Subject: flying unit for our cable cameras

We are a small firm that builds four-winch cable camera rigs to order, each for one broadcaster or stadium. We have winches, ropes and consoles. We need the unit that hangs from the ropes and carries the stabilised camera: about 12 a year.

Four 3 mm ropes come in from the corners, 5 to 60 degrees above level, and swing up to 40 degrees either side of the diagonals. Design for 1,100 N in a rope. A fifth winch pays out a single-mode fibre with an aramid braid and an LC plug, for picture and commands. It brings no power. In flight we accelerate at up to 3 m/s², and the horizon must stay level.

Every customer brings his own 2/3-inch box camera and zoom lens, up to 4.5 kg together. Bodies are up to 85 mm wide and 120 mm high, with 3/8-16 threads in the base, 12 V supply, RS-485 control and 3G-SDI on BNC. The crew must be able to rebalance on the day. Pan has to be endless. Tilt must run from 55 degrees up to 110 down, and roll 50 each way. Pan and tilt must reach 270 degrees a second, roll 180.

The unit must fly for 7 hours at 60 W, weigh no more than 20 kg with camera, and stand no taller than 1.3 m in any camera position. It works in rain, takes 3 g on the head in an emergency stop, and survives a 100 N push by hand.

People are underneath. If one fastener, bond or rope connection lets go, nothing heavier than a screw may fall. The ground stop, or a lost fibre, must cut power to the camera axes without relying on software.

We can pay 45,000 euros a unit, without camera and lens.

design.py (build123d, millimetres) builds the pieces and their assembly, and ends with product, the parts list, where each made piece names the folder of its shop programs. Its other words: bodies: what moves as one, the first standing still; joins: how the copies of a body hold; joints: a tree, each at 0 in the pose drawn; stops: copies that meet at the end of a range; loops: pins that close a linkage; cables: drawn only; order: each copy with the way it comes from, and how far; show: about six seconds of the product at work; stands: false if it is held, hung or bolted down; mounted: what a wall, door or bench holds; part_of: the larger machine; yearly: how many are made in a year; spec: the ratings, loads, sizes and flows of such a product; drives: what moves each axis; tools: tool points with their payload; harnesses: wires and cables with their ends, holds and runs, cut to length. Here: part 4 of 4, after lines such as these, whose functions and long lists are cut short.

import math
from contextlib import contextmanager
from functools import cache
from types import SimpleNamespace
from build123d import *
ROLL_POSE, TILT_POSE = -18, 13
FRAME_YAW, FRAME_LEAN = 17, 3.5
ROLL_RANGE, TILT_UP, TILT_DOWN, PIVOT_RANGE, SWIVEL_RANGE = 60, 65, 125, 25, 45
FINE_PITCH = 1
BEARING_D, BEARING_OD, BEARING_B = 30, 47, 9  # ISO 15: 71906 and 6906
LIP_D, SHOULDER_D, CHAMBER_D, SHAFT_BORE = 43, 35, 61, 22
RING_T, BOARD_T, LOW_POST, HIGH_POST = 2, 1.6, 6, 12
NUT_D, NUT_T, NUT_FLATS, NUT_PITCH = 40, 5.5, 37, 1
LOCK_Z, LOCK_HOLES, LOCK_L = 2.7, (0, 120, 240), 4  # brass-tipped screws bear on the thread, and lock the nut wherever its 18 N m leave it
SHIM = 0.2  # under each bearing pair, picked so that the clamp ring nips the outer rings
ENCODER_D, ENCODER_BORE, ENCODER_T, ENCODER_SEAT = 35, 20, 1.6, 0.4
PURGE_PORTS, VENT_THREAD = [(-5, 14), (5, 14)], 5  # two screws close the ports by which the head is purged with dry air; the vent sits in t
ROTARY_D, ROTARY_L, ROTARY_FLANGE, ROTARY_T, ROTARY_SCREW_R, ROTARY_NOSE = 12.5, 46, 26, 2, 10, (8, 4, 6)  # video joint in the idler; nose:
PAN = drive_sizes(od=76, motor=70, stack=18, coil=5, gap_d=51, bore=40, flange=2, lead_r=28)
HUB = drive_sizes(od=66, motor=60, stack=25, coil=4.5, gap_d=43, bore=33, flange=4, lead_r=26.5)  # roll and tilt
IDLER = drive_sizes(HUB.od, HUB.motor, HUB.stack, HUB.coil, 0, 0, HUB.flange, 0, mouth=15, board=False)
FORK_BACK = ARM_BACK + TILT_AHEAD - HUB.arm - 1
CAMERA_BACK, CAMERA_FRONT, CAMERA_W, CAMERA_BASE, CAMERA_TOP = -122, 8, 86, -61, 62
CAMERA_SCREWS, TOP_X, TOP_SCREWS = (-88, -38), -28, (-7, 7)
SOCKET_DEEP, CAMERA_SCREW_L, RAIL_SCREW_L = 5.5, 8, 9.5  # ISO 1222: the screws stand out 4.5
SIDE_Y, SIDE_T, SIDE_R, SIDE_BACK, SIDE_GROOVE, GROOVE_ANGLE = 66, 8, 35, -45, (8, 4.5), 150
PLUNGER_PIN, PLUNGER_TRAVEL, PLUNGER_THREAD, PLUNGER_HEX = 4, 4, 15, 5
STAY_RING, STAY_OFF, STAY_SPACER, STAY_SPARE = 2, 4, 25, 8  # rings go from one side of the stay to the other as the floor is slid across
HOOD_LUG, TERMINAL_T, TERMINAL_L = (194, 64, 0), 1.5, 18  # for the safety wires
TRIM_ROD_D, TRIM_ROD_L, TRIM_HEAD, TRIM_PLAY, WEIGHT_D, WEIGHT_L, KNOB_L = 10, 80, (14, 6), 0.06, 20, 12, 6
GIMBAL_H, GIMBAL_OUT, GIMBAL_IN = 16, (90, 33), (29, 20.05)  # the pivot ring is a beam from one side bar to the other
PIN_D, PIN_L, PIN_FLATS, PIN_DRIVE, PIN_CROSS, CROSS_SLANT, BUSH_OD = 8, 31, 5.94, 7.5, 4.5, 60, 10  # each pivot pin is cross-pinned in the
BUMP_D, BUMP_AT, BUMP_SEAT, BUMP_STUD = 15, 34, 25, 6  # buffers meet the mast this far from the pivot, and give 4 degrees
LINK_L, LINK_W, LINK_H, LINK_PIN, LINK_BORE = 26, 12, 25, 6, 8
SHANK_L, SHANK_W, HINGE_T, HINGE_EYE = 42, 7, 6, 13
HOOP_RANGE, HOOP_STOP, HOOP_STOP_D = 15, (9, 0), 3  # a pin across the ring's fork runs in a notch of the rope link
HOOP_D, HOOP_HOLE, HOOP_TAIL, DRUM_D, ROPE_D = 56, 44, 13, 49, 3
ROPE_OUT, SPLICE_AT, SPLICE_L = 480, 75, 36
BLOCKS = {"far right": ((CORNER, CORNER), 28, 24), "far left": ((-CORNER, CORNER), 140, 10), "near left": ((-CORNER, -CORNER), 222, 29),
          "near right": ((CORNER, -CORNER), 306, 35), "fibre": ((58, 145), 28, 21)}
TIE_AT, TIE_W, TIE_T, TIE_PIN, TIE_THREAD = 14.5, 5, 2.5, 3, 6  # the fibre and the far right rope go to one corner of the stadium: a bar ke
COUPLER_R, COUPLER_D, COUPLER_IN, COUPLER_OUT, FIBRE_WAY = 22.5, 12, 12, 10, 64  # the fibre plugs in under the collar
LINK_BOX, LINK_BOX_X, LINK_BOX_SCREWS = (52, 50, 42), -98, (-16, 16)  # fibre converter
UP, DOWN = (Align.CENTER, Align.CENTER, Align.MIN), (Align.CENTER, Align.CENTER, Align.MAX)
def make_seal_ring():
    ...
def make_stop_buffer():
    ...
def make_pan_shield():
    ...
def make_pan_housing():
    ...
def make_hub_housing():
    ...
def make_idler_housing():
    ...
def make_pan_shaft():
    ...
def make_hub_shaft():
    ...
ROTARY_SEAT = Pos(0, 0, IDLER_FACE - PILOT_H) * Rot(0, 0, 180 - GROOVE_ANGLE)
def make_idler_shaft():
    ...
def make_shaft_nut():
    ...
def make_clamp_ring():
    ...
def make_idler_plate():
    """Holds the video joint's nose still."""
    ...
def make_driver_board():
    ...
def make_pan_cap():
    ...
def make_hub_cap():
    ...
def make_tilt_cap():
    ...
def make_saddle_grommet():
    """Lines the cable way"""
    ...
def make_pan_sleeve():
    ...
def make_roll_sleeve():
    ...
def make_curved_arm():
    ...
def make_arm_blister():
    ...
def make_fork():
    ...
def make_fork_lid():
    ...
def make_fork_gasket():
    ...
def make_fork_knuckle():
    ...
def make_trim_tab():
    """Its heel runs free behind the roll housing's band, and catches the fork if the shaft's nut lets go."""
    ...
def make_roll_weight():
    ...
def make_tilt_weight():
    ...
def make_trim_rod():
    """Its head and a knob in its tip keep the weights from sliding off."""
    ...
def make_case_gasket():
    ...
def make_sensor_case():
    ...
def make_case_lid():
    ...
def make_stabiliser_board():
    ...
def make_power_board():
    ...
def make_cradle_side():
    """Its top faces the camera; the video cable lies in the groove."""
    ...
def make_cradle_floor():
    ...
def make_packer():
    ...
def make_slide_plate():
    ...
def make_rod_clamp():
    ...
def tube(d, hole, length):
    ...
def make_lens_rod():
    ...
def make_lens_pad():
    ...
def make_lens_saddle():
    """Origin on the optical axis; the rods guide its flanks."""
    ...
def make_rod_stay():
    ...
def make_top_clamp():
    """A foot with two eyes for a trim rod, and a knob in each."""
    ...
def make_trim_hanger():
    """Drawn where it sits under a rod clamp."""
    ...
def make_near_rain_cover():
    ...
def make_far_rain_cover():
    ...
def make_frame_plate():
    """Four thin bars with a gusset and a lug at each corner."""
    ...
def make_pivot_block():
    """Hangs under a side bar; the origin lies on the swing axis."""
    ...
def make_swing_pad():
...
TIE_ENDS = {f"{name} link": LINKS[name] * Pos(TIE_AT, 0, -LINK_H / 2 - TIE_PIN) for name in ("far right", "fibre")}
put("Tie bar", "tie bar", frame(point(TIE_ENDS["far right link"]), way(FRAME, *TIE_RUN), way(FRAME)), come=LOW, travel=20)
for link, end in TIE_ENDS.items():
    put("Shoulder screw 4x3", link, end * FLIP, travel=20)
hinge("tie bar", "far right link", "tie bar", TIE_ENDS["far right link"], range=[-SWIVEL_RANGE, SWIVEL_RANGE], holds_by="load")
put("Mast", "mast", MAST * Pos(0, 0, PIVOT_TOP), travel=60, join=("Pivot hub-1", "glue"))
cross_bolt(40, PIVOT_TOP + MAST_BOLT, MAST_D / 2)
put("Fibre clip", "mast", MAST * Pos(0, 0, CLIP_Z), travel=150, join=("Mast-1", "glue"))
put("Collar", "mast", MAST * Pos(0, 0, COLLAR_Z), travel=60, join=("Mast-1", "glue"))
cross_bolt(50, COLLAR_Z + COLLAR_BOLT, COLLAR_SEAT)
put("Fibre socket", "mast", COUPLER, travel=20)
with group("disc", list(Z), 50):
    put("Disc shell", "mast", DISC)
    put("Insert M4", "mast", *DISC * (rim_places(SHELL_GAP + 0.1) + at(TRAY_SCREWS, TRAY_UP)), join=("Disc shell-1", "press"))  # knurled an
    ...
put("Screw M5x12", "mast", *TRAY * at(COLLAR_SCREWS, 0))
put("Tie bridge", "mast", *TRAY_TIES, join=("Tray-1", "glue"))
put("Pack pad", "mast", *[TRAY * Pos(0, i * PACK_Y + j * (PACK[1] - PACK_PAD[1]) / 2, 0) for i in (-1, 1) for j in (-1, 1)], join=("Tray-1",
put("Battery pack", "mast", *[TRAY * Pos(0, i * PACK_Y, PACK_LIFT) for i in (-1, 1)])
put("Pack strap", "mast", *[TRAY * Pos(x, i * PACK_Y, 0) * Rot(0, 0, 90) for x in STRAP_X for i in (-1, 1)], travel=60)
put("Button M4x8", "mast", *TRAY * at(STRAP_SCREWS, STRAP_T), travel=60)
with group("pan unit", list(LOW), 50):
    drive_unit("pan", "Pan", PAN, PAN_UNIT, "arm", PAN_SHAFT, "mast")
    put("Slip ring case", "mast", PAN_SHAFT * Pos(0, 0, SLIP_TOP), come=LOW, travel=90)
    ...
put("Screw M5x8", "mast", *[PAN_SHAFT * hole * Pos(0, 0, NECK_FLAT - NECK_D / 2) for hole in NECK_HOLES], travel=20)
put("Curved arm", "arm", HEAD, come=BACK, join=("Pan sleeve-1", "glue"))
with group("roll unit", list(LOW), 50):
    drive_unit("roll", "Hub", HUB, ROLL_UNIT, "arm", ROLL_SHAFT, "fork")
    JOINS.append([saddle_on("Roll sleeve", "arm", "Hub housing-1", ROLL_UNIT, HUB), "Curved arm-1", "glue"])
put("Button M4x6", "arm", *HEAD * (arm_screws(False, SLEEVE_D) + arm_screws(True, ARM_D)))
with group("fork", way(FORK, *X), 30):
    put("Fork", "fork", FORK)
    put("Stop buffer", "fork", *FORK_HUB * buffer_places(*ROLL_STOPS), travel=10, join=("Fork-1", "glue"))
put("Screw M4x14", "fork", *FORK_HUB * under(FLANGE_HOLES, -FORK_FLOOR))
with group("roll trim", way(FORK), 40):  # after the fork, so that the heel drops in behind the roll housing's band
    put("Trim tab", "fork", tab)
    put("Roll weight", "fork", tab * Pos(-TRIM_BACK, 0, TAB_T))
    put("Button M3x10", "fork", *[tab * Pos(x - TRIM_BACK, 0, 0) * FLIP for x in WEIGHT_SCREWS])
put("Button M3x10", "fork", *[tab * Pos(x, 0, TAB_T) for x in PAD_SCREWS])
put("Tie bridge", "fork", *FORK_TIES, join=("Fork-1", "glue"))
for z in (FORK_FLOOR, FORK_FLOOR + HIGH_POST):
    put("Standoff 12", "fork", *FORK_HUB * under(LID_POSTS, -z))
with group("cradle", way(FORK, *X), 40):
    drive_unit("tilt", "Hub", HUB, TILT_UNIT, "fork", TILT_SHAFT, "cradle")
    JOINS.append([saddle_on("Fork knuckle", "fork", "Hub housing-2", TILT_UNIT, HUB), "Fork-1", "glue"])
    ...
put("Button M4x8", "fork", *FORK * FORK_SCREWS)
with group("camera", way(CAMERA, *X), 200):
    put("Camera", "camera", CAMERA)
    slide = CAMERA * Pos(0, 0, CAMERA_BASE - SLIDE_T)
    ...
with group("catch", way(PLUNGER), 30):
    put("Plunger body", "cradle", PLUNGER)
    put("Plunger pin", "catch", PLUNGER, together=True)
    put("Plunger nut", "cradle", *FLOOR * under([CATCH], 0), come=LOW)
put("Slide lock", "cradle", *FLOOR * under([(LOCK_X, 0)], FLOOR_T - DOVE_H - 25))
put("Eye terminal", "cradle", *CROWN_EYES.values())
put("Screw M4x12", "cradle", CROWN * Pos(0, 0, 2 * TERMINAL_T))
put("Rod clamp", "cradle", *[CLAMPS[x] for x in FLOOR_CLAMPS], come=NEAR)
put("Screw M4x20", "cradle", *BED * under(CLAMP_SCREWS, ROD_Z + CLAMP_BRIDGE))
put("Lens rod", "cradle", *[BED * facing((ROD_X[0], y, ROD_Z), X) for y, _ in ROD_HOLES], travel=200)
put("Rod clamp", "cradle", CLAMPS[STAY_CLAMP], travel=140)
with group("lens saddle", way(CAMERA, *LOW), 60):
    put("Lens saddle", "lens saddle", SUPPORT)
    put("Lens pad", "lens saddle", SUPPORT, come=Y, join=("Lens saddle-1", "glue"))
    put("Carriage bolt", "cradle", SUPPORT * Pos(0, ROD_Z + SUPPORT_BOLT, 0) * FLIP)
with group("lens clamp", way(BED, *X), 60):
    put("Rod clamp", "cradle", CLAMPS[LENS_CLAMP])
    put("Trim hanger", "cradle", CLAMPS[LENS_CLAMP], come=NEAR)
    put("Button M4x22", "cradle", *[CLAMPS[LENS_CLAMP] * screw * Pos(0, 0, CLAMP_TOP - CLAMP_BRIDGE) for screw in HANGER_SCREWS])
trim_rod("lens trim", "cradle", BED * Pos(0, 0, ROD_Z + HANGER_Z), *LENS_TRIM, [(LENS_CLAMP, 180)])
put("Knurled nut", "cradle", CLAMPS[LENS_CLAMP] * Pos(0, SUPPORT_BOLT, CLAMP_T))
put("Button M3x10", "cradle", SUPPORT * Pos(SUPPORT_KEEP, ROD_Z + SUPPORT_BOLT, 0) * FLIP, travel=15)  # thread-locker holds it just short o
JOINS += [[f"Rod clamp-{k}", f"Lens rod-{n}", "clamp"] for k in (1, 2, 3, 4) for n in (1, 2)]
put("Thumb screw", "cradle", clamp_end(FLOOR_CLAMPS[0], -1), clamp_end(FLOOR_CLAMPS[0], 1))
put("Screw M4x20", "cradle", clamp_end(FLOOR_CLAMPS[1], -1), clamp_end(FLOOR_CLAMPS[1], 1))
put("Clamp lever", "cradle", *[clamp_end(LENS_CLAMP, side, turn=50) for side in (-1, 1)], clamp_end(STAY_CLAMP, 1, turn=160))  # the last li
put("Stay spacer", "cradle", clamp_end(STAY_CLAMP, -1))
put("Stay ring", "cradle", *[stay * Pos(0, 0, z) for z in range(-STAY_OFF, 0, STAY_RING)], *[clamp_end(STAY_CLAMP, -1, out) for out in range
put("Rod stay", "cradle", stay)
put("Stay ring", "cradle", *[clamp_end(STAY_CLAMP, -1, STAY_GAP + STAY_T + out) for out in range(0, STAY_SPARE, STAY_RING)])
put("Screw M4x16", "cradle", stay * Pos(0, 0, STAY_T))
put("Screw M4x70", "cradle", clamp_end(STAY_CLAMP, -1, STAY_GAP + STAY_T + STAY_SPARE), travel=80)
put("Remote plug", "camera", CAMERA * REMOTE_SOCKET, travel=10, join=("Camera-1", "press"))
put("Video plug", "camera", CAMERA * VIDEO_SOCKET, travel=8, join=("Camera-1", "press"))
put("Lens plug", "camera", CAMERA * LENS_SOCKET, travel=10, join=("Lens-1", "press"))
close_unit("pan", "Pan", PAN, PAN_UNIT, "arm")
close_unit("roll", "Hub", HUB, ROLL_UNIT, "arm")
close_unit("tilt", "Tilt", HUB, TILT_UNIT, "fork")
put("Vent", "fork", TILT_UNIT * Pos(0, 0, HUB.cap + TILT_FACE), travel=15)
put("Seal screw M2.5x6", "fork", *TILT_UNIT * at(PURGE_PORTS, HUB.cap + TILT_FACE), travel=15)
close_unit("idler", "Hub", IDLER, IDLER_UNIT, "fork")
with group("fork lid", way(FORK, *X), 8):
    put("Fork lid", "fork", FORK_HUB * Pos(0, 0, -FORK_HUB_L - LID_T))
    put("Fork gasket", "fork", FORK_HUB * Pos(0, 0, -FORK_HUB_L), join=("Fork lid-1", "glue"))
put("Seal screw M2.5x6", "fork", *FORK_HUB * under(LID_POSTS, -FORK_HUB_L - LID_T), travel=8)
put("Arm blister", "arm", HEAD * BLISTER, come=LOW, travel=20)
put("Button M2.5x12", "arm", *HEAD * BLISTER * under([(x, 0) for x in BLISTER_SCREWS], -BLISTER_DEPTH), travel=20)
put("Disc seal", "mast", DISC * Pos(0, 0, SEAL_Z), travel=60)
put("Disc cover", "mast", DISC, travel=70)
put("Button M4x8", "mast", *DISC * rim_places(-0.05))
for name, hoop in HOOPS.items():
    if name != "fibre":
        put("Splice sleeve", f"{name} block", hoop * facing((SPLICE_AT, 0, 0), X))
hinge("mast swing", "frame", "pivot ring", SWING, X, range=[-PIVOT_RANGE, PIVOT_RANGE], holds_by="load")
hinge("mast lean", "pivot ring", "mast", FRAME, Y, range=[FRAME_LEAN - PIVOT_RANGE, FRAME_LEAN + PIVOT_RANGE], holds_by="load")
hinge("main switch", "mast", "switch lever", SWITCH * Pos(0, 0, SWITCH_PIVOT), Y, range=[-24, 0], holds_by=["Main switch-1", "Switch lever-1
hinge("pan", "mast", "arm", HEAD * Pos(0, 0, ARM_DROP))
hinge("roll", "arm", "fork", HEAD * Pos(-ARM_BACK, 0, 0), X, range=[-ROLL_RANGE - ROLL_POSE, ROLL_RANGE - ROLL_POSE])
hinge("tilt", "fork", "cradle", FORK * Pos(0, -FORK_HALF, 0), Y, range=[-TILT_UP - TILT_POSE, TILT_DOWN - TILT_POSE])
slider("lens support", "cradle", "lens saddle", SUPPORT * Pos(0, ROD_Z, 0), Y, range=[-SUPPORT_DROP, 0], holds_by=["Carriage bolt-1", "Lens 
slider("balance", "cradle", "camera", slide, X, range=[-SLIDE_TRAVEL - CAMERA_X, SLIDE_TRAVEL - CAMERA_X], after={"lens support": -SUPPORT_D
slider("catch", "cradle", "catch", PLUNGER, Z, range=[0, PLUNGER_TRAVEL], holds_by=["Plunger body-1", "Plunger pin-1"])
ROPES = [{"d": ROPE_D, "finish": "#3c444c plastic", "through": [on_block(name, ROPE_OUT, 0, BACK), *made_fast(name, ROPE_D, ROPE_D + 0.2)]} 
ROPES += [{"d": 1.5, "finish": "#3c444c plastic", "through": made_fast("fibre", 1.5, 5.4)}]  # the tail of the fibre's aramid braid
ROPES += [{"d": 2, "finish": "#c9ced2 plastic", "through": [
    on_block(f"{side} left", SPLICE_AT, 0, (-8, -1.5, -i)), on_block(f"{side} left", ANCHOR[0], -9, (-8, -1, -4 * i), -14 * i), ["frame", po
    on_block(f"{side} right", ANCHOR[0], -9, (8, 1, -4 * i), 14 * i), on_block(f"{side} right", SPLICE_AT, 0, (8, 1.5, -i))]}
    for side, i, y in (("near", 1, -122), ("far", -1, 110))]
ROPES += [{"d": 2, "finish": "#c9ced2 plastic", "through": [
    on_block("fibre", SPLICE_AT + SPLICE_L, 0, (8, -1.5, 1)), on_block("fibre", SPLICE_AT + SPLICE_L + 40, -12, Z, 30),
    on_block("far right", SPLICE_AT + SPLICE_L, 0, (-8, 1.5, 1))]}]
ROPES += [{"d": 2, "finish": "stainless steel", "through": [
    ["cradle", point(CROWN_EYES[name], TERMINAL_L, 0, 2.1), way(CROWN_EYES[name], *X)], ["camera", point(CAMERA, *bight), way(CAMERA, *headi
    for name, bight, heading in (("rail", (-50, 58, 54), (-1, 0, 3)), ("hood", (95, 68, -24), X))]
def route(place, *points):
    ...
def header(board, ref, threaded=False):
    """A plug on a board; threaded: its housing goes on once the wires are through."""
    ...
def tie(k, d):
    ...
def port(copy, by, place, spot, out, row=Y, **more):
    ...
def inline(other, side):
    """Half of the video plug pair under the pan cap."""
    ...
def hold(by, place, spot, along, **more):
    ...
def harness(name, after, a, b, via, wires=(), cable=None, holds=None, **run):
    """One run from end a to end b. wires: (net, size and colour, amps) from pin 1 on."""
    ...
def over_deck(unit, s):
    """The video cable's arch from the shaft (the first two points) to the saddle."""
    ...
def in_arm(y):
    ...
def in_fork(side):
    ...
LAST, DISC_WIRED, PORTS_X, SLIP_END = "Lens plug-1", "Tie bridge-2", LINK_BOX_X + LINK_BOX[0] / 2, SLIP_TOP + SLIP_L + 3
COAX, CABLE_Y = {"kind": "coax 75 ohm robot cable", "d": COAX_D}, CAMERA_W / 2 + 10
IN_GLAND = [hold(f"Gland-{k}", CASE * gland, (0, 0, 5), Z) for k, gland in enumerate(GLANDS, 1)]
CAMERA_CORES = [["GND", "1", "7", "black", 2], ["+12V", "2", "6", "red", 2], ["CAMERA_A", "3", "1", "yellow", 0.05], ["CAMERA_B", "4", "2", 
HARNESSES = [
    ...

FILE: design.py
    harness("Pan video", LAST, port("Slip ring rotor-1", "lead", PAN_UNIT, (-2.5, 1, SLIP_END), Z), inline("Head video.a", -1), [36, *over_deck(PAN_UNIT, PAN)[:2]], cable=COAX),

    harness("Head video", LAST, inline("Pan video.b", 1), port("Rotary joint nose-1", "U.FL", IDLER_UNIT * Pos(ROTARY_SEAT.position), (0, 0, ROTARY_L + ROTARY_NOSE[2]), Z, exit=way(IDLER_UNIT, *X)),
            [510, *over_deck(PAN_UNIT, PAN)[3:], *in_arm(-4), *over_deck(ROLL_UNIT, HUB)[::-1], point(FORK, -FORK_BACK - 4, 2), "tie", 270, *in_fork(1), *over_deck(IDLER_UNIT, IDLER)[:4:-1]],
            cable=COAX, holds={"tie": tie(4, COAX_D)}),
    harness("Camera video", "Groove clip-1", port("Rotary joint case-1", "lead", ROTARY, (5, 0, -3.75), X), port("Camera-1", "BNC", CAMERA * VIDEO_SOCKET, PLUG_TAIL, X, drawn="Video plug-1", after="Video plug-1"),
            [25, "groove", 155, *route(CAMERA, (-70, CABLE_Y, 40), (CAMERA_BACK, CABLE_Y, 28))], cable=COAX, holds={"groove": hold("Groove clip-1", GROOVE_CLIP, (0, 0, SIDE_GROOVE[1] / 2), X)}),
    harness("Camera lead", "Stabiliser board-1", header("Stabiliser board-1", "J2", True), port("Camera-1", "push-pull 8", CAMERA * REMOTE_SOCKET, PLUG_TAIL, X, drawn="Remote plug-1", after="Remote plug-1"),
            [28, "gland", 175, *route(CRADLE, (-108, -34, -96), (-126, -6, -98))], holds={"gland": IN_GLAND[0]}, cable={"kind": "4x0.5 twisted pair cable", "d": 4, "cores": CAMERA_CORES}),
    harness("Lens lead", "Stabiliser board-1", header("Stabiliser board-1", "J3", True), port("Lens-1", "push-pull 4", CAMERA * LENS_SOCKET, PLUG_TAIL, X, drawn=LAST, after=LAST),
            [100, *route(CASE, (-27, -10, 5), (0, -27, 5)), "gland", 110, *route(BED, (86, -62, -46), (90, -48, -69))], holds={"gland": IN_GLAND[1]},
            cable={"kind": "4x0.14 twisted pair cable", "d": 4, "cores": [[net, str(pin), str(pin), colour, amps] for pin, (net, colour, amps) in
                                                                          enumerate((("LENS_B", "green", 0.05), ("LENS_A", "yellow", 0.05), ("GND", "white", 0.5), ("LENS_12V", "brown", 0.5)), 1)]}),
]
FIBRE = next(h for h in HARNESSES if h["name"] == "Fibre")
FIBRE["runs"] = [{"via": FIBRE["runs"][0]["via"][:5], "cover": "braid"}, FIBRE["runs"][0]["via"][4:]]  # the aramid braid takes the pull; the tie only guides the fibre

# ---- Pieces
AL, HARD_AL, SHEET_AL, STAINLESS = "aluminium 6061-T6", "aluminium 7075-T6", "aluminium 5052-H32", "stainless steel 303"
BLACK, CARBON, GREY = "#24272b anodised aluminium", "#2b2f34 paint", "#7f909c plastic"
MADE = {
    "Frame plate": (HARD_AL, "#3a4150 anodised aluminium"), "Pivot ring": (HARD_AL, "aluminium"), "Pivot hub": (HARD_AL, BLACK), "Pivot block": (HARD_AL, "aluminium"),
    "Swivel link": (HARD_AL, BLACK), "Rope link": (HARD_AL, "aluminium"), "Rope ring": (HARD_AL, BLACK), "Swing pad": ("rubber", "black rubber"), "Tilt cap": (AL, BLACK),
    "Pan housing": (AL, BLACK), "Hub housing": (AL, BLACK), "Idler housing": (AL, BLACK), "Pan cap": (AL, BLACK), "Hub cap": (AL, BLACK),
    "Pan shaft": (STAINLESS, "stainless steel"), "Hub shaft": (STAINLESS, "stainless steel"), "Idler shaft": (AL, "aluminium"),
    "Shaft nut": (HARD_AL, "aluminium"), "Clamp ring": ("stainless steel 304", "stainless steel"),
    "Pan sleeve": (AL, BLACK), "Roll sleeve": (AL, BLACK), "Curved arm": (AL, CARBON), "Arm blister": ("PA12", CARBON),
    "Fork": ("aluminium A356", CARBON), "Fork knuckle": (AL, BLACK), "Fork lid": (SHEET_AL, BLACK), "Trim tab": (HARD_AL, BLACK),
    "Roll weight": ("brass C360", CARBON), "Tilt weight": ("brass C360", CARBON),
    "Sensor case": (AL, BLACK), "Case lid": (SHEET_AL, BLACK), "Cradle side": (AL, BLACK), "Cradle floor": (AL, BLACK), "Slide plate": (AL, BLACK),
    "Rod clamp": (AL, BLACK), "Lens rod": (AL, BLACK), "Lens saddle": (AL, BLACK), "Rod stay": (HARD_AL, BLACK), "Top clamp": (AL, BLACK),
    "Near rain cover": ("fabric", "#39434f fabric"), "Far rain cover": ("fabric", "#39434f fabric"),
    "Mast": (AL, "#c4bfa4 paint"), "Fibre clip": ("PA12", "black plastic"), "Collar": (AL, BLACK),
    "Disc shell": ("PA12", GREY), "Disc cover": ("ASA", GREY), "Tray": (AL, "aluminium"), "Pack strap": (SHEET_AL, "aluminium"),
    "Driver board": ("FR4", "green"), "Stabiliser board": ("FR4", "green"), "Power board": ("FR4", "green"),
    "Tie bridge": ("PA12", "white plastic"), "Groove clip": ("PA12", "black plastic"), "Saddle grommet": ("PA12", "white plastic"),
    "Pan shield": (AL, BLACK), "Case gasket": ("foam", "black rubber"), "Fork gasket": ("foam", "black rubber"),  # closed-cell EPDM
    "Pivot pin": (STAINLESS, "stainless steel"), "Buffer post": (HARD_AL, "aluminium"), "Trim rod": (STAINLESS, "stainless steel"), "Tie bar": (AL, "aluminium"),
    "Seal ring": (AL, BLACK), "Stop buffer": ("rubber", "black rubber"), "Idler plate": ("stainless steel 304", "stainless steel"), "Packer": (SHEET_AL, BLACK), "Trim hanger": (AL, BLACK),
}
PIECES = {name: {"folder": name.lower().replace(" ", "_"), "material": material, "finish": finish} for name, (material, finish) in MADE.items()}


def thread(male, d, pitch, z0, z1, x=0):
    return {"male": male, "d": d, "pitch": pitch, "from": [x, 0, z0], "to": [x, 0, z1]}


def unit(name, material, finish, grams, *threads):
    return {"bought": name, "material": material, "finish": finish, "grams": grams, **({"threads": list(threads)} if threads else {})}


PIECES["Shaft nut"]["threads"] = [thread(False, BEARING_D, NUT_PITCH, 0, NUT_T - ENCODER_SEAT)]
for name, s in (("Pan shaft", PAN), ("Hub shaft", HUB)):
    PIECES[name]["threads"] = [thread(True, BEARING_D, NUT_PITCH, s.deck, s.end)]
STANDARDS = {"Screw": "ISO4762", "Button": "ISO7380", "Lock nut": "ISO7040", "Washer": "ISO7089", "Dowel": "ISO2338"}
for name in PLACES:
    kind, _, size = name.rpartition(" ")
    if kind in STANDARDS:
        PIECES[name] = {"bought": f"{STANDARDS[kind]} {size}", "finish": "stainless steel"}
PAN_MOTOR = "frameless torque motor 70 x 18, bore 40, wound for 24 V, 1.25 N m at 2.9 A, 3.4 N m at 8 A"
HUB_MOTOR = "frameless torque motor 60 x 25, bore 33, wound for 24 V, 1.1 N m at 2.9 A, 3 N m at 8 A"
for kind, motor, grams in (("Pan", PAN_MOTOR, (161, 110, 113)), ("Hub", HUB_MOTOR, (200, 70, 111))):
    PIECES[f"{kind} stator"] = unit(motor, "laminated silicon steel", "steel", grams[0])
    PIECES[f"{kind} windings"] = unit(motor, "copper, potted", "copper", grams[1])
    PIECES[f"{kind} rotor"] = unit(motor, "steel ring with neodymium magnets", "nickel", grams[2])
for kind, bearing, grams in (("Drive", "angular contact ball bearing 71906, 30 x 47 x 9, 25 degrees, sealed, matched back to back", (31, 17)),
                             ("Idler", "ball bearing 6906-2RS, 30 x 47 x 9", (30, 17))):
    PIECES[f"{kind} bearing outer"] = unit(bearing, "bearing steel", "ground steel", grams[0])
    PIECES[f"{kind} bearing inner"] = unit(bearing, "bearing steel", "ground steel", grams[1])
for length in (LOW_POST, HIGH_POST):
    PIECES[f"Standoff {length}"] = unit(f"male-female hexagon standoff M2.5 x {length} + 6, 5 across flats", "brass", "nickel", 0.19 * length,
                                        thread(True, 2.5, 0.45, 0, -6), thread(False, 2.5, 0.45, length, length - min(length - 1, 7)))
SLIP_RING, ZOOM = "capsule slip ring 22 x 77, gold contacts, 2 x 10 A, 2 signals, one 75 ohm 3G-SDI way, with sockets and plugged leads", "broadcast zoom lens 2/3 inch, B4 bayonet with clamp ring, servo unit 12 V"
TOGGLE = "toggle switch M6, on-off, SPST, 3 A 250 V, gold-plated contacts, sealed"
DAMPER, ROTARY_JOINT = "rotary vane damper 22 x 20, both ways, 110 degrees, 4 N m s/rad", "coaxial rotary joint 12.5 x 46, 75 ohm 3G-SDI, sealed flange, BNC lead"
INDEX_PLUNGER = "index plunger M8x1, pin 4, travel 4, no rest position"
PIECES |= {
    "Damper case": unit(DAMPER, "zinc", "black paint", 30), "Damper rotor": unit(DAMPER, "steel", "steel", 8),
    "Rotary joint case": unit(ROTARY_JOINT, "aluminium", "aluminium", 18), "Rotary joint nose": unit(ROTARY_JOINT, "brass", "gold", 6),
    "Plunger body": unit(INDEX_PLUNGER, "steel", "blackened steel", 6, thread(True, 8, FINE_PITCH, 0, -PLUNGER_THREAD)), "Plunger pin": unit(INDEX_PLUNGER, "steel", "black plastic", 6),
    "Plunger nut": {"bought": "ISO4035 M8x1"}, "Knurled nut": {"bought": "DIN466 M5", "finish": "blackened steel"},
    "Carriage bolt": unit("carriage bolt M5 x 25, DIN 603", "stainless steel", "stainless steel", 6, thread(True, 5, 0.8, -9, -25)),
    "Hard dowel 3x12": unit("hardened dowel pin 3 m6 x 12, stainless C1, ISO 8734", "hardened stainless steel 420, 50 HRC", "ground steel", 0.7),
    "Spring pin": unit("slotted spring pin 3 x 16, ISO 8752, stainless", "stainless spring steel 301", "stainless steel", 0.55),
    **{f"Shoulder screw 6x{length}": unit(f"shoulder screw 6 x {length}, M5, ISO 7379, 12.9, zinc flake", "alloy steel 12.9", "zinc steel", grams, thread(True, 5, 0.8, -length, -length - 9.5))
       for length, grams in ((LINK_W, 6.4), (LINK_H, 9.3))},
    "Shoulder screw 4x3": unit("precision shoulder screw 4 x 3, M3", "stainless steel", "stainless steel", 1.4, thread(True, 3, 0.5, -TIE_PIN, -TIE_PIN - TIE_THREAD)),
    "Mast buffer": unit("polyurethane buffer 15 x 10, 80 Shore A, stud M4 x 6", "rubber", "black rubber", 4, thread(True, 4, 0.7, 0, -BUMP_STUD)),
    "Lip seal": unit("low-friction sealing ring G 50 x 58 x 4, NBR, without spring", "rubber NBR", "black rubber", 4.5),
    "Lock screw": unit("set screw M3 x 4 with brass tip", "stainless steel", "stainless steel", 0.17, thread(True, 3, 0.5, 0, -LOCK_L)),
    "Eye terminal": unit("swaged eye terminal M4 for 2 mm wire rope", "stainless steel", "stainless steel", 1.7),
    "Fibre socket": unit("sealed LC bulkhead socket M12 x 1 with LC pigtail", "brass", "nickel", 12, thread(True, COUPLER_D, FINE_PITCH, 0, -COUPLER_IN)),
    "Charging socket": unit("M12 panel connector, 4 pins, 4 A, IP67 unmated, with leads", "brass", "nickel", 14, thread(True, COUPLER_D, FINE_PITCH, 0, -COUPLER_IN)),
    "Socket nut": unit("panel nut M12 x 1, 14 across flats", "brass", "nickel", 1.4, thread(False, COUPLER_D, FINE_PITCH, 0, 3)),
    "Slip ring case": unit(SLIP_RING, "aluminium", "black plastic", 32), "Slip ring rotor": unit(SLIP_RING, "brass", "gold", 14),
    "Encoder ring": unit("magnetic nonius encoder ring 35 x 20, 32 and 31 pole pairs, 1.5 mm poles", "steel", "blackened steel", 5),
    "Pivot bush": unit("flanged composite bush 8 x 10 x 9.5, flange 15, PTFE on bronze", "bronze", "bronze", 2.7),
    "Swivel bush": unit("flanged composite bush 6 x 8 x 4, flange 12, PTFE on bronze", "bronze", "bronze", 1.1), "Hinge bush": unit("wrapped composite bush 6 x 8 x 6, PTFE on bronze", "bronze", "bronze", 1),
    "Stay spacer": unit(f"aluminium round spacer M4 x {STAY_SPACER}, plain, outside 8", "aluminium", "aluminium", 2.4),
    "Stay ring": unit(f"aluminium round spacer M4 x {STAY_RING}, plain, outside 8", "aluminium", "aluminium", 0.2),
    **{f"Seal screw M2.5x{length}": unit(f"button head screw M2.5 x {length} with sealing ring under the head", "stainless steel", "stainless steel", 0.12 + 0.03 * length, thread(True, 2.5, 0.45, 0, -length))
       for length in (6, 10)},
    "Bearing shim": unit("shim ring 43 x 47 x 0.2, from a set of 0.2 to 0.5", "steel", "steel", 0.4),
    "Pack pad": unit("self-adhesive EPDM foam strip 130 x 8 x 3", "foam", "black rubber", 0.5),
    "Lens pad": unit("self-adhesive rubber strip 30 x 12 x 3, 20 Shore A", "rubber EPDM", "black rubber", 1.2),
    "Set screw M3x5": {"bought": "ISO4026 M3x5"}, "Insert M4": {"bought": "INSERT M4x6"}, "Clinch nut": {"bought": "CLINCH M4"},
    "Main switch": unit(TOGGLE, "brass", "nickel", 3.5, thread(True, 6, 0.75, -3, 6)), "Switch lever": unit(TOGGLE, "brass", "chrome", 0.8),
    "Switch nut": unit("panel nut M6 x 0.75, 8 across flats", "brass", "nickel", 0.4, thread(False, 6, 0.75, 0, 2)),
    "Cap seal": {"bought": "ORING 58x1.5"}, "Neck seal": {"bought": "ORING 27x1.5"}, "Disc seal": unit("closed-cell EPDM foam cord 4 mm, joined to a ring of 275", "foam", "black rubber", 3),
    "Vent": unit("membrane vent M8 x 1 with sealing ring, IP67", "stainless steel", "stainless steel", 5, thread(True, 8, FINE_PITCH, 0, -VENT_THREAD)),
    "Gland": unit("cable gland M8, long thread, for 3 to 5 mm", "brass", "blackened steel", 7, thread(True, 8, 1.25, 0, -GLAND_THREAD)),
    "Battery pack": unit("lithium-ion battery pack 7S2P, 25.2 V 9 Ah, with protection board, thermistor and XT30 lead", "plastic", "#27508c plastic", 1080),
    "Fibre converter": unit("single-fibre converter for 3G-SDI, CAN and a fail-safe contact, 9 to 36 V 5 W", "aluminium", "aluminium", 160, *[thread(False, 4, 0.7, 0, 8, x) for x in LINK_BOX_SCREWS]),
    "Camera": unit("broadcast box camera 2/3 inch, B4 mount, 12 V 24 W", "magnesium", "#30343a paint", 2400, *[thread(False, 9.525, 1.5875, CAMERA_BASE, CAMERA_BASE + SOCKET_DEEP, x) for x in CAMERA_SCREWS],
                   *[thread(False, 6.35, 1.27, CAMERA_TOP, CAMERA_TOP - SOCKET_DEEP, TOP_X + x) for x in TOP_SCREWS]),
    "Lens": unit(ZOOM, "aluminium", "black paint", 1200), "Front glass": unit(ZOOM, "glass", "#10202c paint", 70),
    "Hood": unit("lens hood with clamp ring, 95 mm", "plastic", "#2a2d33 plastic", 85, thread(False, 4, 0.7, 0, 0) | {"from": HOOD_LUG, "to": [HOOD_LUG[0], HOOD_LUG[1] - 8, 0]}),
    "Cover strap": unit("hook-and-loop band 10 mm", "fabric", "black fabric", 4),
    "Camera screw": unit("camera screw 3/8-16 UNC x 8", "stainless steel", "stainless steel", 9.5, thread(True, 9.525, 1.5875, 0, -CAMERA_SCREW_L)),
    "Rail screw": unit("socket cap screw 1/4-20 UNC x 3/8", "stainless steel", "stainless steel", 4.8, thread(True, 6.35, 1.27, 0, -RAIL_SCREW_L)),
    "Slide lock": unit("knurled thumb screw M5 x 25, DIN 464", "steel", "blackened steel", 17, thread(True, 5, 0.8, 0, -25)),
    "Thumb screw": unit("knurled thumb screw M4 x 20, DIN 464", "steel", "stainless steel", 9, thread(True, 4, 0.7, 0, -20)),
    "Trim knob": unit("knurled thumb screw M3 x 6, DIN 464, with nylon patch", "stainless steel", "blackened steel", 3.5, thread(True, 3, 0.5, 0, -KNOB_L)),
    "Clamp lever": unit("clamping lever screw M4 x 20, lever 40 mm", "steel", "black plastic", 13, thread(True, 4, 0.7, 0, -20)),
    "Video plug": unit("BNC plug 75 ohm, right-angle", "brass", "nickel", 14),
    "Disc spring": unit("disc spring DIN 2093 B, 12.5 x 6.2 x 0.5, stainless", "stainless spring steel 301", "stainless steel", 0.36) | {"flexible": True},
    "Remote plug": unit("push-pull plug, 8 pins, right-angle", "brass", "blackened steel", 14), "Lens plug": unit("push-pull plug, 4 pins, right-angle", "brass", "blackened steel", 12),
    "Splice sleeve": unit("heat-shrink sleeve 7 x 36 over a rope splice", "plastic", "white plastic", 1),
}


def flying(climb, drift):
    """The rope arms follow their lines as the unit changes height and crosses the pitch."""
    return {f"{name} rise": -climb for name in BLOCKS} | {f"{name} swivel": -drift if name.startswith("near") else drift for name in BLOCKS if name != "fibre"}


if __name__ == "__main__":
    def copies(name, piece):
        return [place * piece for place in PLACES[name]]

    assembly = Compound(children=[
        *copies("Frame plate", make_frame_plate()),  # Frame plate
        *copies("Pivot ring", make_pivot_ring()),  # Pivot ring
        *copies("Pivot bush", make_bush(PIN_D, 9.5, 15)),  # Pivot bush
        *copies("Pivot hub", make_pivot_hub()),  # Pivot hub
        *copies("Pivot pin", make_pivot_pin()),  # Pivot pin
        *copies("Spring pin", tube(3, 1.8, GIMBAL_H)),  # Spring pin
        *copies("Pivot block", make_pivot_block()),  # Pivot block
        *copies("Damper case", make_damper_case()),  # Damper case
        *copies("Damper rotor", make_damper_rotor()),  # Damper rotor
        *copies("Button M4x10", make_screw(4, 10, button=True)),  # Button M4x10
        *copies("Buffer post", make_buffer_post()),  # Buffer post
        *copies("Mast buffer", make_bump()),  # Mast buffer
        *copies("Swing pad", make_swing_pad()),  # Swing pad
        *copies("Screw M4x25", make_screw(4, 25)),  # Screw M4x25
        *copies("Screw M4x35", make_screw(4, 35)),  # Screw M4x35
        *copies("Rope link", make_rope_link()),  # Rope link
        *copies("Rope ring", make_rope_ring()),  # Rope ring
        *copies("Dowel 6x12", make_pin(LINK_PIN, LINK_W)),  # Dowel 6x12
        *copies("Hard dowel 3x12", make_pin(HOOP_STOP_D, LINK_W)),  # Hard dowel 3x12
        *copies("Disc spring", make_disc_spring()),  # Disc spring
        *copies("Swivel link", make_swivel_link()),  # Swivel link
        *copies("Swivel bush", make_bush(6, 4, 12)),  # Swivel bush
        *copies("Hinge bush", tube(LINK_BORE, LINK_PIN + 0.02, HINGE_T)),  # Hinge bush
        *copies("Shoulder screw 6x12", make_shoulder_screw(LINK_PIN, LINK_W, 9.5)),  # Shoulder screw 6x12
        *copies("Shoulder screw 6x25", make_shoulder_screw(LINK_PIN, LINK_H, 9.5)),  # Shoulder screw 6x25
        *copies("Washer M5", tube(10, 5.3, 1)),  # Washer M5
        *copies("Lock nut M5", make_lock_nut(5)),  # Lock nut M5
        *copies("Tie bar", make_tie_bar()),  # Tie bar
        *copies("Shoulder screw 4x3", make_shoulder_screw(4, TIE_PIN, TIE_THREAD)),  # Shoulder screw 4x3
        *copies("Pan housing", make_pan_housing()),  # Pan housing
        *copies("Pan stator", make_stator(PAN)),  # Pan stator
        *copies("Pan windings", make_windings(PAN)),  # Pan windings
        *copies("Pan shaft", make_pan_shaft()),  # Pan shaft
        *copies("Pan rotor", make_rotor(PAN)),  # Pan rotor
        *copies("Bearing shim", tube(BEARING_OD - 0.1, LIP_D, SHIM)),  # Bearing shim
        *copies("Drive bearing outer", make_race(BEARING_D, BEARING_OD, BEARING_B, outer=True)),  # Drive bearing outer
        *copies("Drive bearing inner", make_race(BEARING_D, BEARING_OD, BEARING_B, outer=False)),  # Drive bearing inner
        *copies("Shaft nut", make_shaft_nut()),  # Shaft nut
        *copies("Lock screw", make_pin(3, LOCK_L, DOWN)),  # Lock screw
        *copies("Clamp ring", make_clamp_ring()),  # Clamp ring
        *copies("Encoder ring", tube(ENCODER_D, ENCODER_BORE, ENCODER_T)),  # Encoder ring
        *copies("Standoff 6", make_standoff(LOW_POST)),  # Standoff 6
        *copies("Driver board", make_driver_board()),  # Driver board
        *copies("Standoff 12", make_standoff(HIGH_POST)),  # Standoff 12
        *copies("Slip ring case", make_slip_ring_case()),  # Slip ring case
        *copies("Slip ring rotor", make_slip_ring_rotor()),  # Slip ring rotor
        *copies("Pan shield", make_pan_shield()),  # Pan shield
        *copies("Set screw M3x5", make_pin(3, 5, DOWN)),  # Set screw M3x5
        *copies("Neck seal", make_o_ring(27, 1.5)),  # Neck seal
        *copies("Pan sleeve", make_pan_sleeve()),  # Pan sleeve
        *copies("Saddle grommet", make_saddle_grommet()),  # Saddle grommet
        *copies("Screw M4x10", make_screw(4, 10)),  # Screw M4x10
        *copies("Screw M5x8", make_screw(5, 8)),  # Screw M5x8
        *copies("Curved arm", make_curved_arm()),  # Curved arm
        *copies("Hub housing", make_hub_housing()),  # Hub housing
        *copies("Hub stator", make_stator(HUB)),  # Hub stator
        *copies("Hub windings", make_windings(HUB)),  # Hub windings
        *copies("Seal ring", make_seal_ring()),  # Seal ring
        *copies("Lip seal", make_lip_seal()),  # Lip seal
        *copies("Button M2.5x4", make_screw(2.5, 4, button=True)),  # Button M2.5x4
        *copies("Hub shaft", make_hub_shaft()),  # Hub shaft
        *copies("Hub rotor", make_rotor(HUB)),  # Hub rotor
        *copies("Dowel 3x8", make_pin(3, 8)),  # Dowel 3x8
        *copies("Roll sleeve", make_roll_sleeve()),  # Roll sleeve
        *copies("Button M4x6", make_screw(4, 6, button=True)),  # Button M4x6
        *copies("Fork", make_fork()),  # Fork
        *copies("Stop buffer", make_stop_buffer()),  # Stop buffer
        *copies("Trim tab", make_trim_tab()),  # Trim tab
        *copies("Button M3x10", make_screw(3, 10, button=True)),  # Button M3x10
        *copies("Roll weight", make_roll_weight()),  # Roll weight
        *copies("Button M4x8", make_screw(4, 8, button=True)),  # Button M4x8
        *copies("Screw M4x12", make_screw(4, 12)),  # Screw M4x12
        *copies("Screw M4x14", make_screw(4, 14)),  # Screw M4x14
        *copies("Tie bridge", make_tie_bridge()),  # Tie bridge
        *copies("Fork knuckle", make_fork_knuckle()),  # Fork knuckle
        *copies("Sensor case", make_sensor_case()),  # Sensor case
        *copies("Gland", make_gland()),  # Gland
        *copies("Stabiliser board", make_stabiliser_board()),  # Stabiliser board
        *copies("Button M2.5x6", make_screw(2.5, 6, button=True)),  # Button M2.5x6
        *copies("Case lid", make_case_lid()),  # Case lid
        *copies("Case gasket", make_case_gasket()),  # Case gasket
        *copies("Idler housing", make_idler_housing()),  # Idler housing
        *copies("Idler shaft", make_idler_shaft()),  # Idler shaft
        *copies("Idler bearing outer", make_race(BEARING_D, BEARING_OD, BEARING_B, outer=True)),  # Idler bearing outer
        *copies("Idler bearing inner", make_race(BEARING_D, BEARING_OD, BEARING_B, outer=False)),  # Idler bearing inner
        *copies("Rotary joint case", make_rotary_case()),  # Rotary joint case
        *copies("Rotary joint nose", make_rotary_nose()),  # Rotary joint nose
        *copies("Idler plate", make_idler_plate()),  # Idler plate
        *copies("Cradle side", make_cradle_side()),  # Cradle side
        *copies("Groove clip", make_groove_clip()),  # Groove clip
        *copies("Cradle floor", make_cradle_floor()),  # Cradle floor
        *copies("Packer", make_packer()),  # Packer
        *copies("Dowel 4x30", make_pin(4, 30)),  # Dowel 4x30
        *copies("Screw M4x20", make_screw(4, 20)),  # Screw M4x20
        *copies("Mast", make_mast()),  # Mast
        *copies("Screw M5x40", make_screw(5, 40)),  # Screw M5x40
        *copies("Fibre clip", make_fibre_clip()),  # Fibre clip
        *copies("Collar", make_collar()),  # Collar
        *copies("Screw M5x50", make_screw(5, 50)),  # Screw M5x50
        *copies("Disc shell", make_disc_shell()),  # Disc shell
        *copies("Insert M4", make_insert()),  # Insert M4
        *copies("Main switch", make_switch()),  # Main switch
        *copies("Switch lever", make_switch_lever()),  # Switch lever
        *copies("Switch nut", make_lock_nut(6)),  # Switch nut
        *copies("Charging socket", make_panel_socket(fibre=False)),  # Charging socket
        *copies("Socket nut", make_lock_nut(12)),  # Socket nut
        *copies("Tray", make_tray()),  # Tray
        *copies("Clinch nut", make_clinch_nut()),  # Clinch nut
        *copies("Fibre converter", make_converter()),  # Fibre converter
        *copies("Power board", make_power_board()),  # Power board
        *copies("Screw M5x12", make_screw(5, 12)),  # Screw M5x12
        *copies("Pack pad", make_pack_pad()),  # Pack pad
        *copies("Battery pack", make_pack()),  # Battery pack
        *copies("Pack strap", make_pack_strap()),  # Pack strap
        *copies("Camera", make_camera()),  # Camera
        *copies("Slide plate", make_slide_plate()),  # Slide plate
        *copies("Camera screw", make_screw(9.525, CAMERA_SCREW_L, head=(16, 4, 5))),  # Camera screw
        *copies("Top clamp", make_top_clamp()),  # Top clamp
        *copies("Trim rod", make_trim_rod()),  # Trim rod
        *copies("Trim knob", make_thumb_screw(3, KNOB_L)),  # Trim knob
        *copies("Trim hanger", make_trim_hanger()),  # Trim hanger
        *copies("Button M4x22", make_screw(4, 22, button=True)),  # Button M4x22
        *copies("Tilt weight", make_tilt_weight()),  # Tilt weight
        *copies("Rail screw", make_screw(6.35, RAIL_SCREW_L, head=(9.5, 6.35, 4.8))),  # Rail screw
        *copies("Lens", make_lens()),  # Lens
        *copies("Front glass", make_front_glass()),  # Front glass
        *copies("Near rain cover", make_near_rain_cover()),  # Near rain cover
        *copies("Far rain cover", make_far_rain_cover()),  # Far rain cover
        *copies("Cover strap", make_cover_strap()),  # Cover strap
        *copies("Hood", make_hood()),  # Hood
        *copies("Eye terminal", make_eye_terminal()),  # Eye terminal
        *copies("Plunger body", make_plunger_body()),  # Plunger body
        *copies("Plunger pin", make_plunger_pin()),  # Plunger pin
        *copies("Plunger nut", make_lock_nut(8)),  # Plunger nut
        *copies("Slide lock", make_thumb_screw(5, 25)),  # Slide lock
        *copies("Rod clamp", make_rod_clamp()),  # Rod clamp
        *copies("Lens rod", make_lens_rod()),  # Lens rod
        *copies("Lens saddle", make_lens_saddle()),  # Lens saddle
        *copies("Lens pad", make_lens_pad()),  # Lens pad
        *copies("Carriage bolt", make_carriage_bolt()),  # Carriage bolt
        *copies("Knurled nut", make_knurled_nut()),  # Knurled nut
        *copies("Thumb screw", make_thumb_screw(4, 20)),  # Thumb screw
        *copies("Clamp lever", make_lever()),  # Clamp lever
        *copies("Stay spacer", tube(8, 4.3, STAY_SPACER)),  # Stay spacer
        *copies("Stay ring", tube(8, 4.3, STAY_RING)),  # Stay ring
        *copies("Rod stay", make_rod_stay()),  # Rod stay
        *copies("Screw M4x16", make_screw(4, 16)),  # Screw M4x16
        *copies("Screw M4x70", make_screw(4, 70)),  # Screw M4x70
        *copies("Remote plug", make_angle_plug(13, 9, 8)),  # Remote plug
        *copies("Video plug", make_angle_plug(14, 9.6, 6)),  # Video plug
        *copies("Lens plug", make_angle_plug(13, 9, 8)),  # Lens plug
        *copies("Pan cap", make_pan_cap()),  # Pan cap
        *copies("Cap seal", make_o_ring(58, 1.5)),  # Cap seal
        *copies("Seal screw M2.5x10", make_screw(2.5, 10, button=True)),  # Seal screw M2.5x10
        *copies("Hub cap", make_hub_cap()),  # Hub cap
        *copies("Tilt cap", make_tilt_cap()),  # Tilt cap

        *copies("Vent", make_vent()),  # Vent
        *copies("Fork lid", make_fork_lid()),  # Fork lid
        *copies("Fork gasket", make_fork_gasket()),  # Fork gasket
        *copies("Seal screw M2.5x6", make_screw(2.5, 6, button=True)),  # Seal screw M2.5x6
        *copies("Arm blister", make_arm_blister()),  # Arm blister
        *copies("Button M2.5x12", make_screw(2.5, 12, button=True)),  # Button M2.5x12
        *copies("Fibre socket", make_panel_socket(fibre=True)),  # Fibre socket
        *copies("Disc seal", make_o_ring(SEAL_D, SEAL_CORD)),  # Disc seal
        *copies("Disc cover", make_disc_cover()),  # Disc cover
        *copies("Splice sleeve", tube(7, ROPE_D, SPLICE_L)),  # Splice sleeve
    ])

product = {
    "name": "Cable-suspended stadium camera, flying unit",
    "yearly": 12,
    "part_of": "four-winch cable camera rig",  # the winches that fly it stand on the ground
    "stands": False,
    "mounted": ["Frame plate-1"],  # nothing is bolted down: the frame hangs from the ropes by the arms at its corners
    "pieces": PIECES, "bodies": BODIES, "joins": JOINS, "joints": JOINTS, "order": BENCHES[0], "cables": ROPES, "harnesses": HARNESSES,
    "loops": [{"between": ["tie bar", "fibre link"], "at": point(TIE_ENDS["fibre link"]), "axis": way(FRAME)}],
    "stops": [{"joint": joint, "at": middle + i * PIVOT_RANGE, "between": [mover, f"{buffer}-{k}"]} for k, i in ((1, 1), (2, -1))
              for joint, middle, mover, buffer in (("mast lean", FRAME_LEAN, "Mast-1", "Mast buffer"), ("mast swing", 0, "Pivot ring-1", "Swing pad"))],
    "drives": [{"joint": "pan", "by": ["Pan rotor-1", "Pan stator-1"], "rated": 1.25, "peak": 3.4, "speed": 270, "brake": False},
               {"joint": "roll", "by": ["Hub stator-1", "Hub rotor-1"], "rated": 1.1, "peak": 3, "speed": 180, "brake": False},
               {"joint": "tilt", "by": ["Hub stator-2", "Hub rotor-2"], "rated": 1.1, "peak": 3, "speed": 270, "brake": False}],
    "tools": [{"on": "Slide plate-1", "at": point(CRADLE, 2, 0, -2), "payload_kg": 4.5}],
    "show": [{"move": {"roll": -ROLL_POSE, "pan": -60, "tilt": 20}, "seconds": 1.2},
             {"move": {"pan": 40, "tilt": 75, "mast lean": 10, **flying(10, 12)}, "seconds": 1.3},
             {"move": {"pan": 180, "tilt": -30, "roll": 50, "mast lean": -8, "mast swing": 10, **flying(-15, -8)}, "seconds": 1.5},
             {"move": {"pan": 300, "tilt": 15, "roll": -20, "mast lean": 0, "mast swing": -8}, "seconds": 1.2},
             {"move": {"pan": 360, "tilt": 0, "roll": 0, "mast swing": 0, **flying(0, 0)}, "seconds": 1}],
    "spec": {"grams": 17800, "volts": 25.2, "watts": 60, "run_hours": 7,
             "loads": [{"on": ANCHORS["far left"], "newtons": 1100, "way": way(HOOPS["far left"], *X)}, {"joint": "mast swing", "newton_metres": 50}]},
}
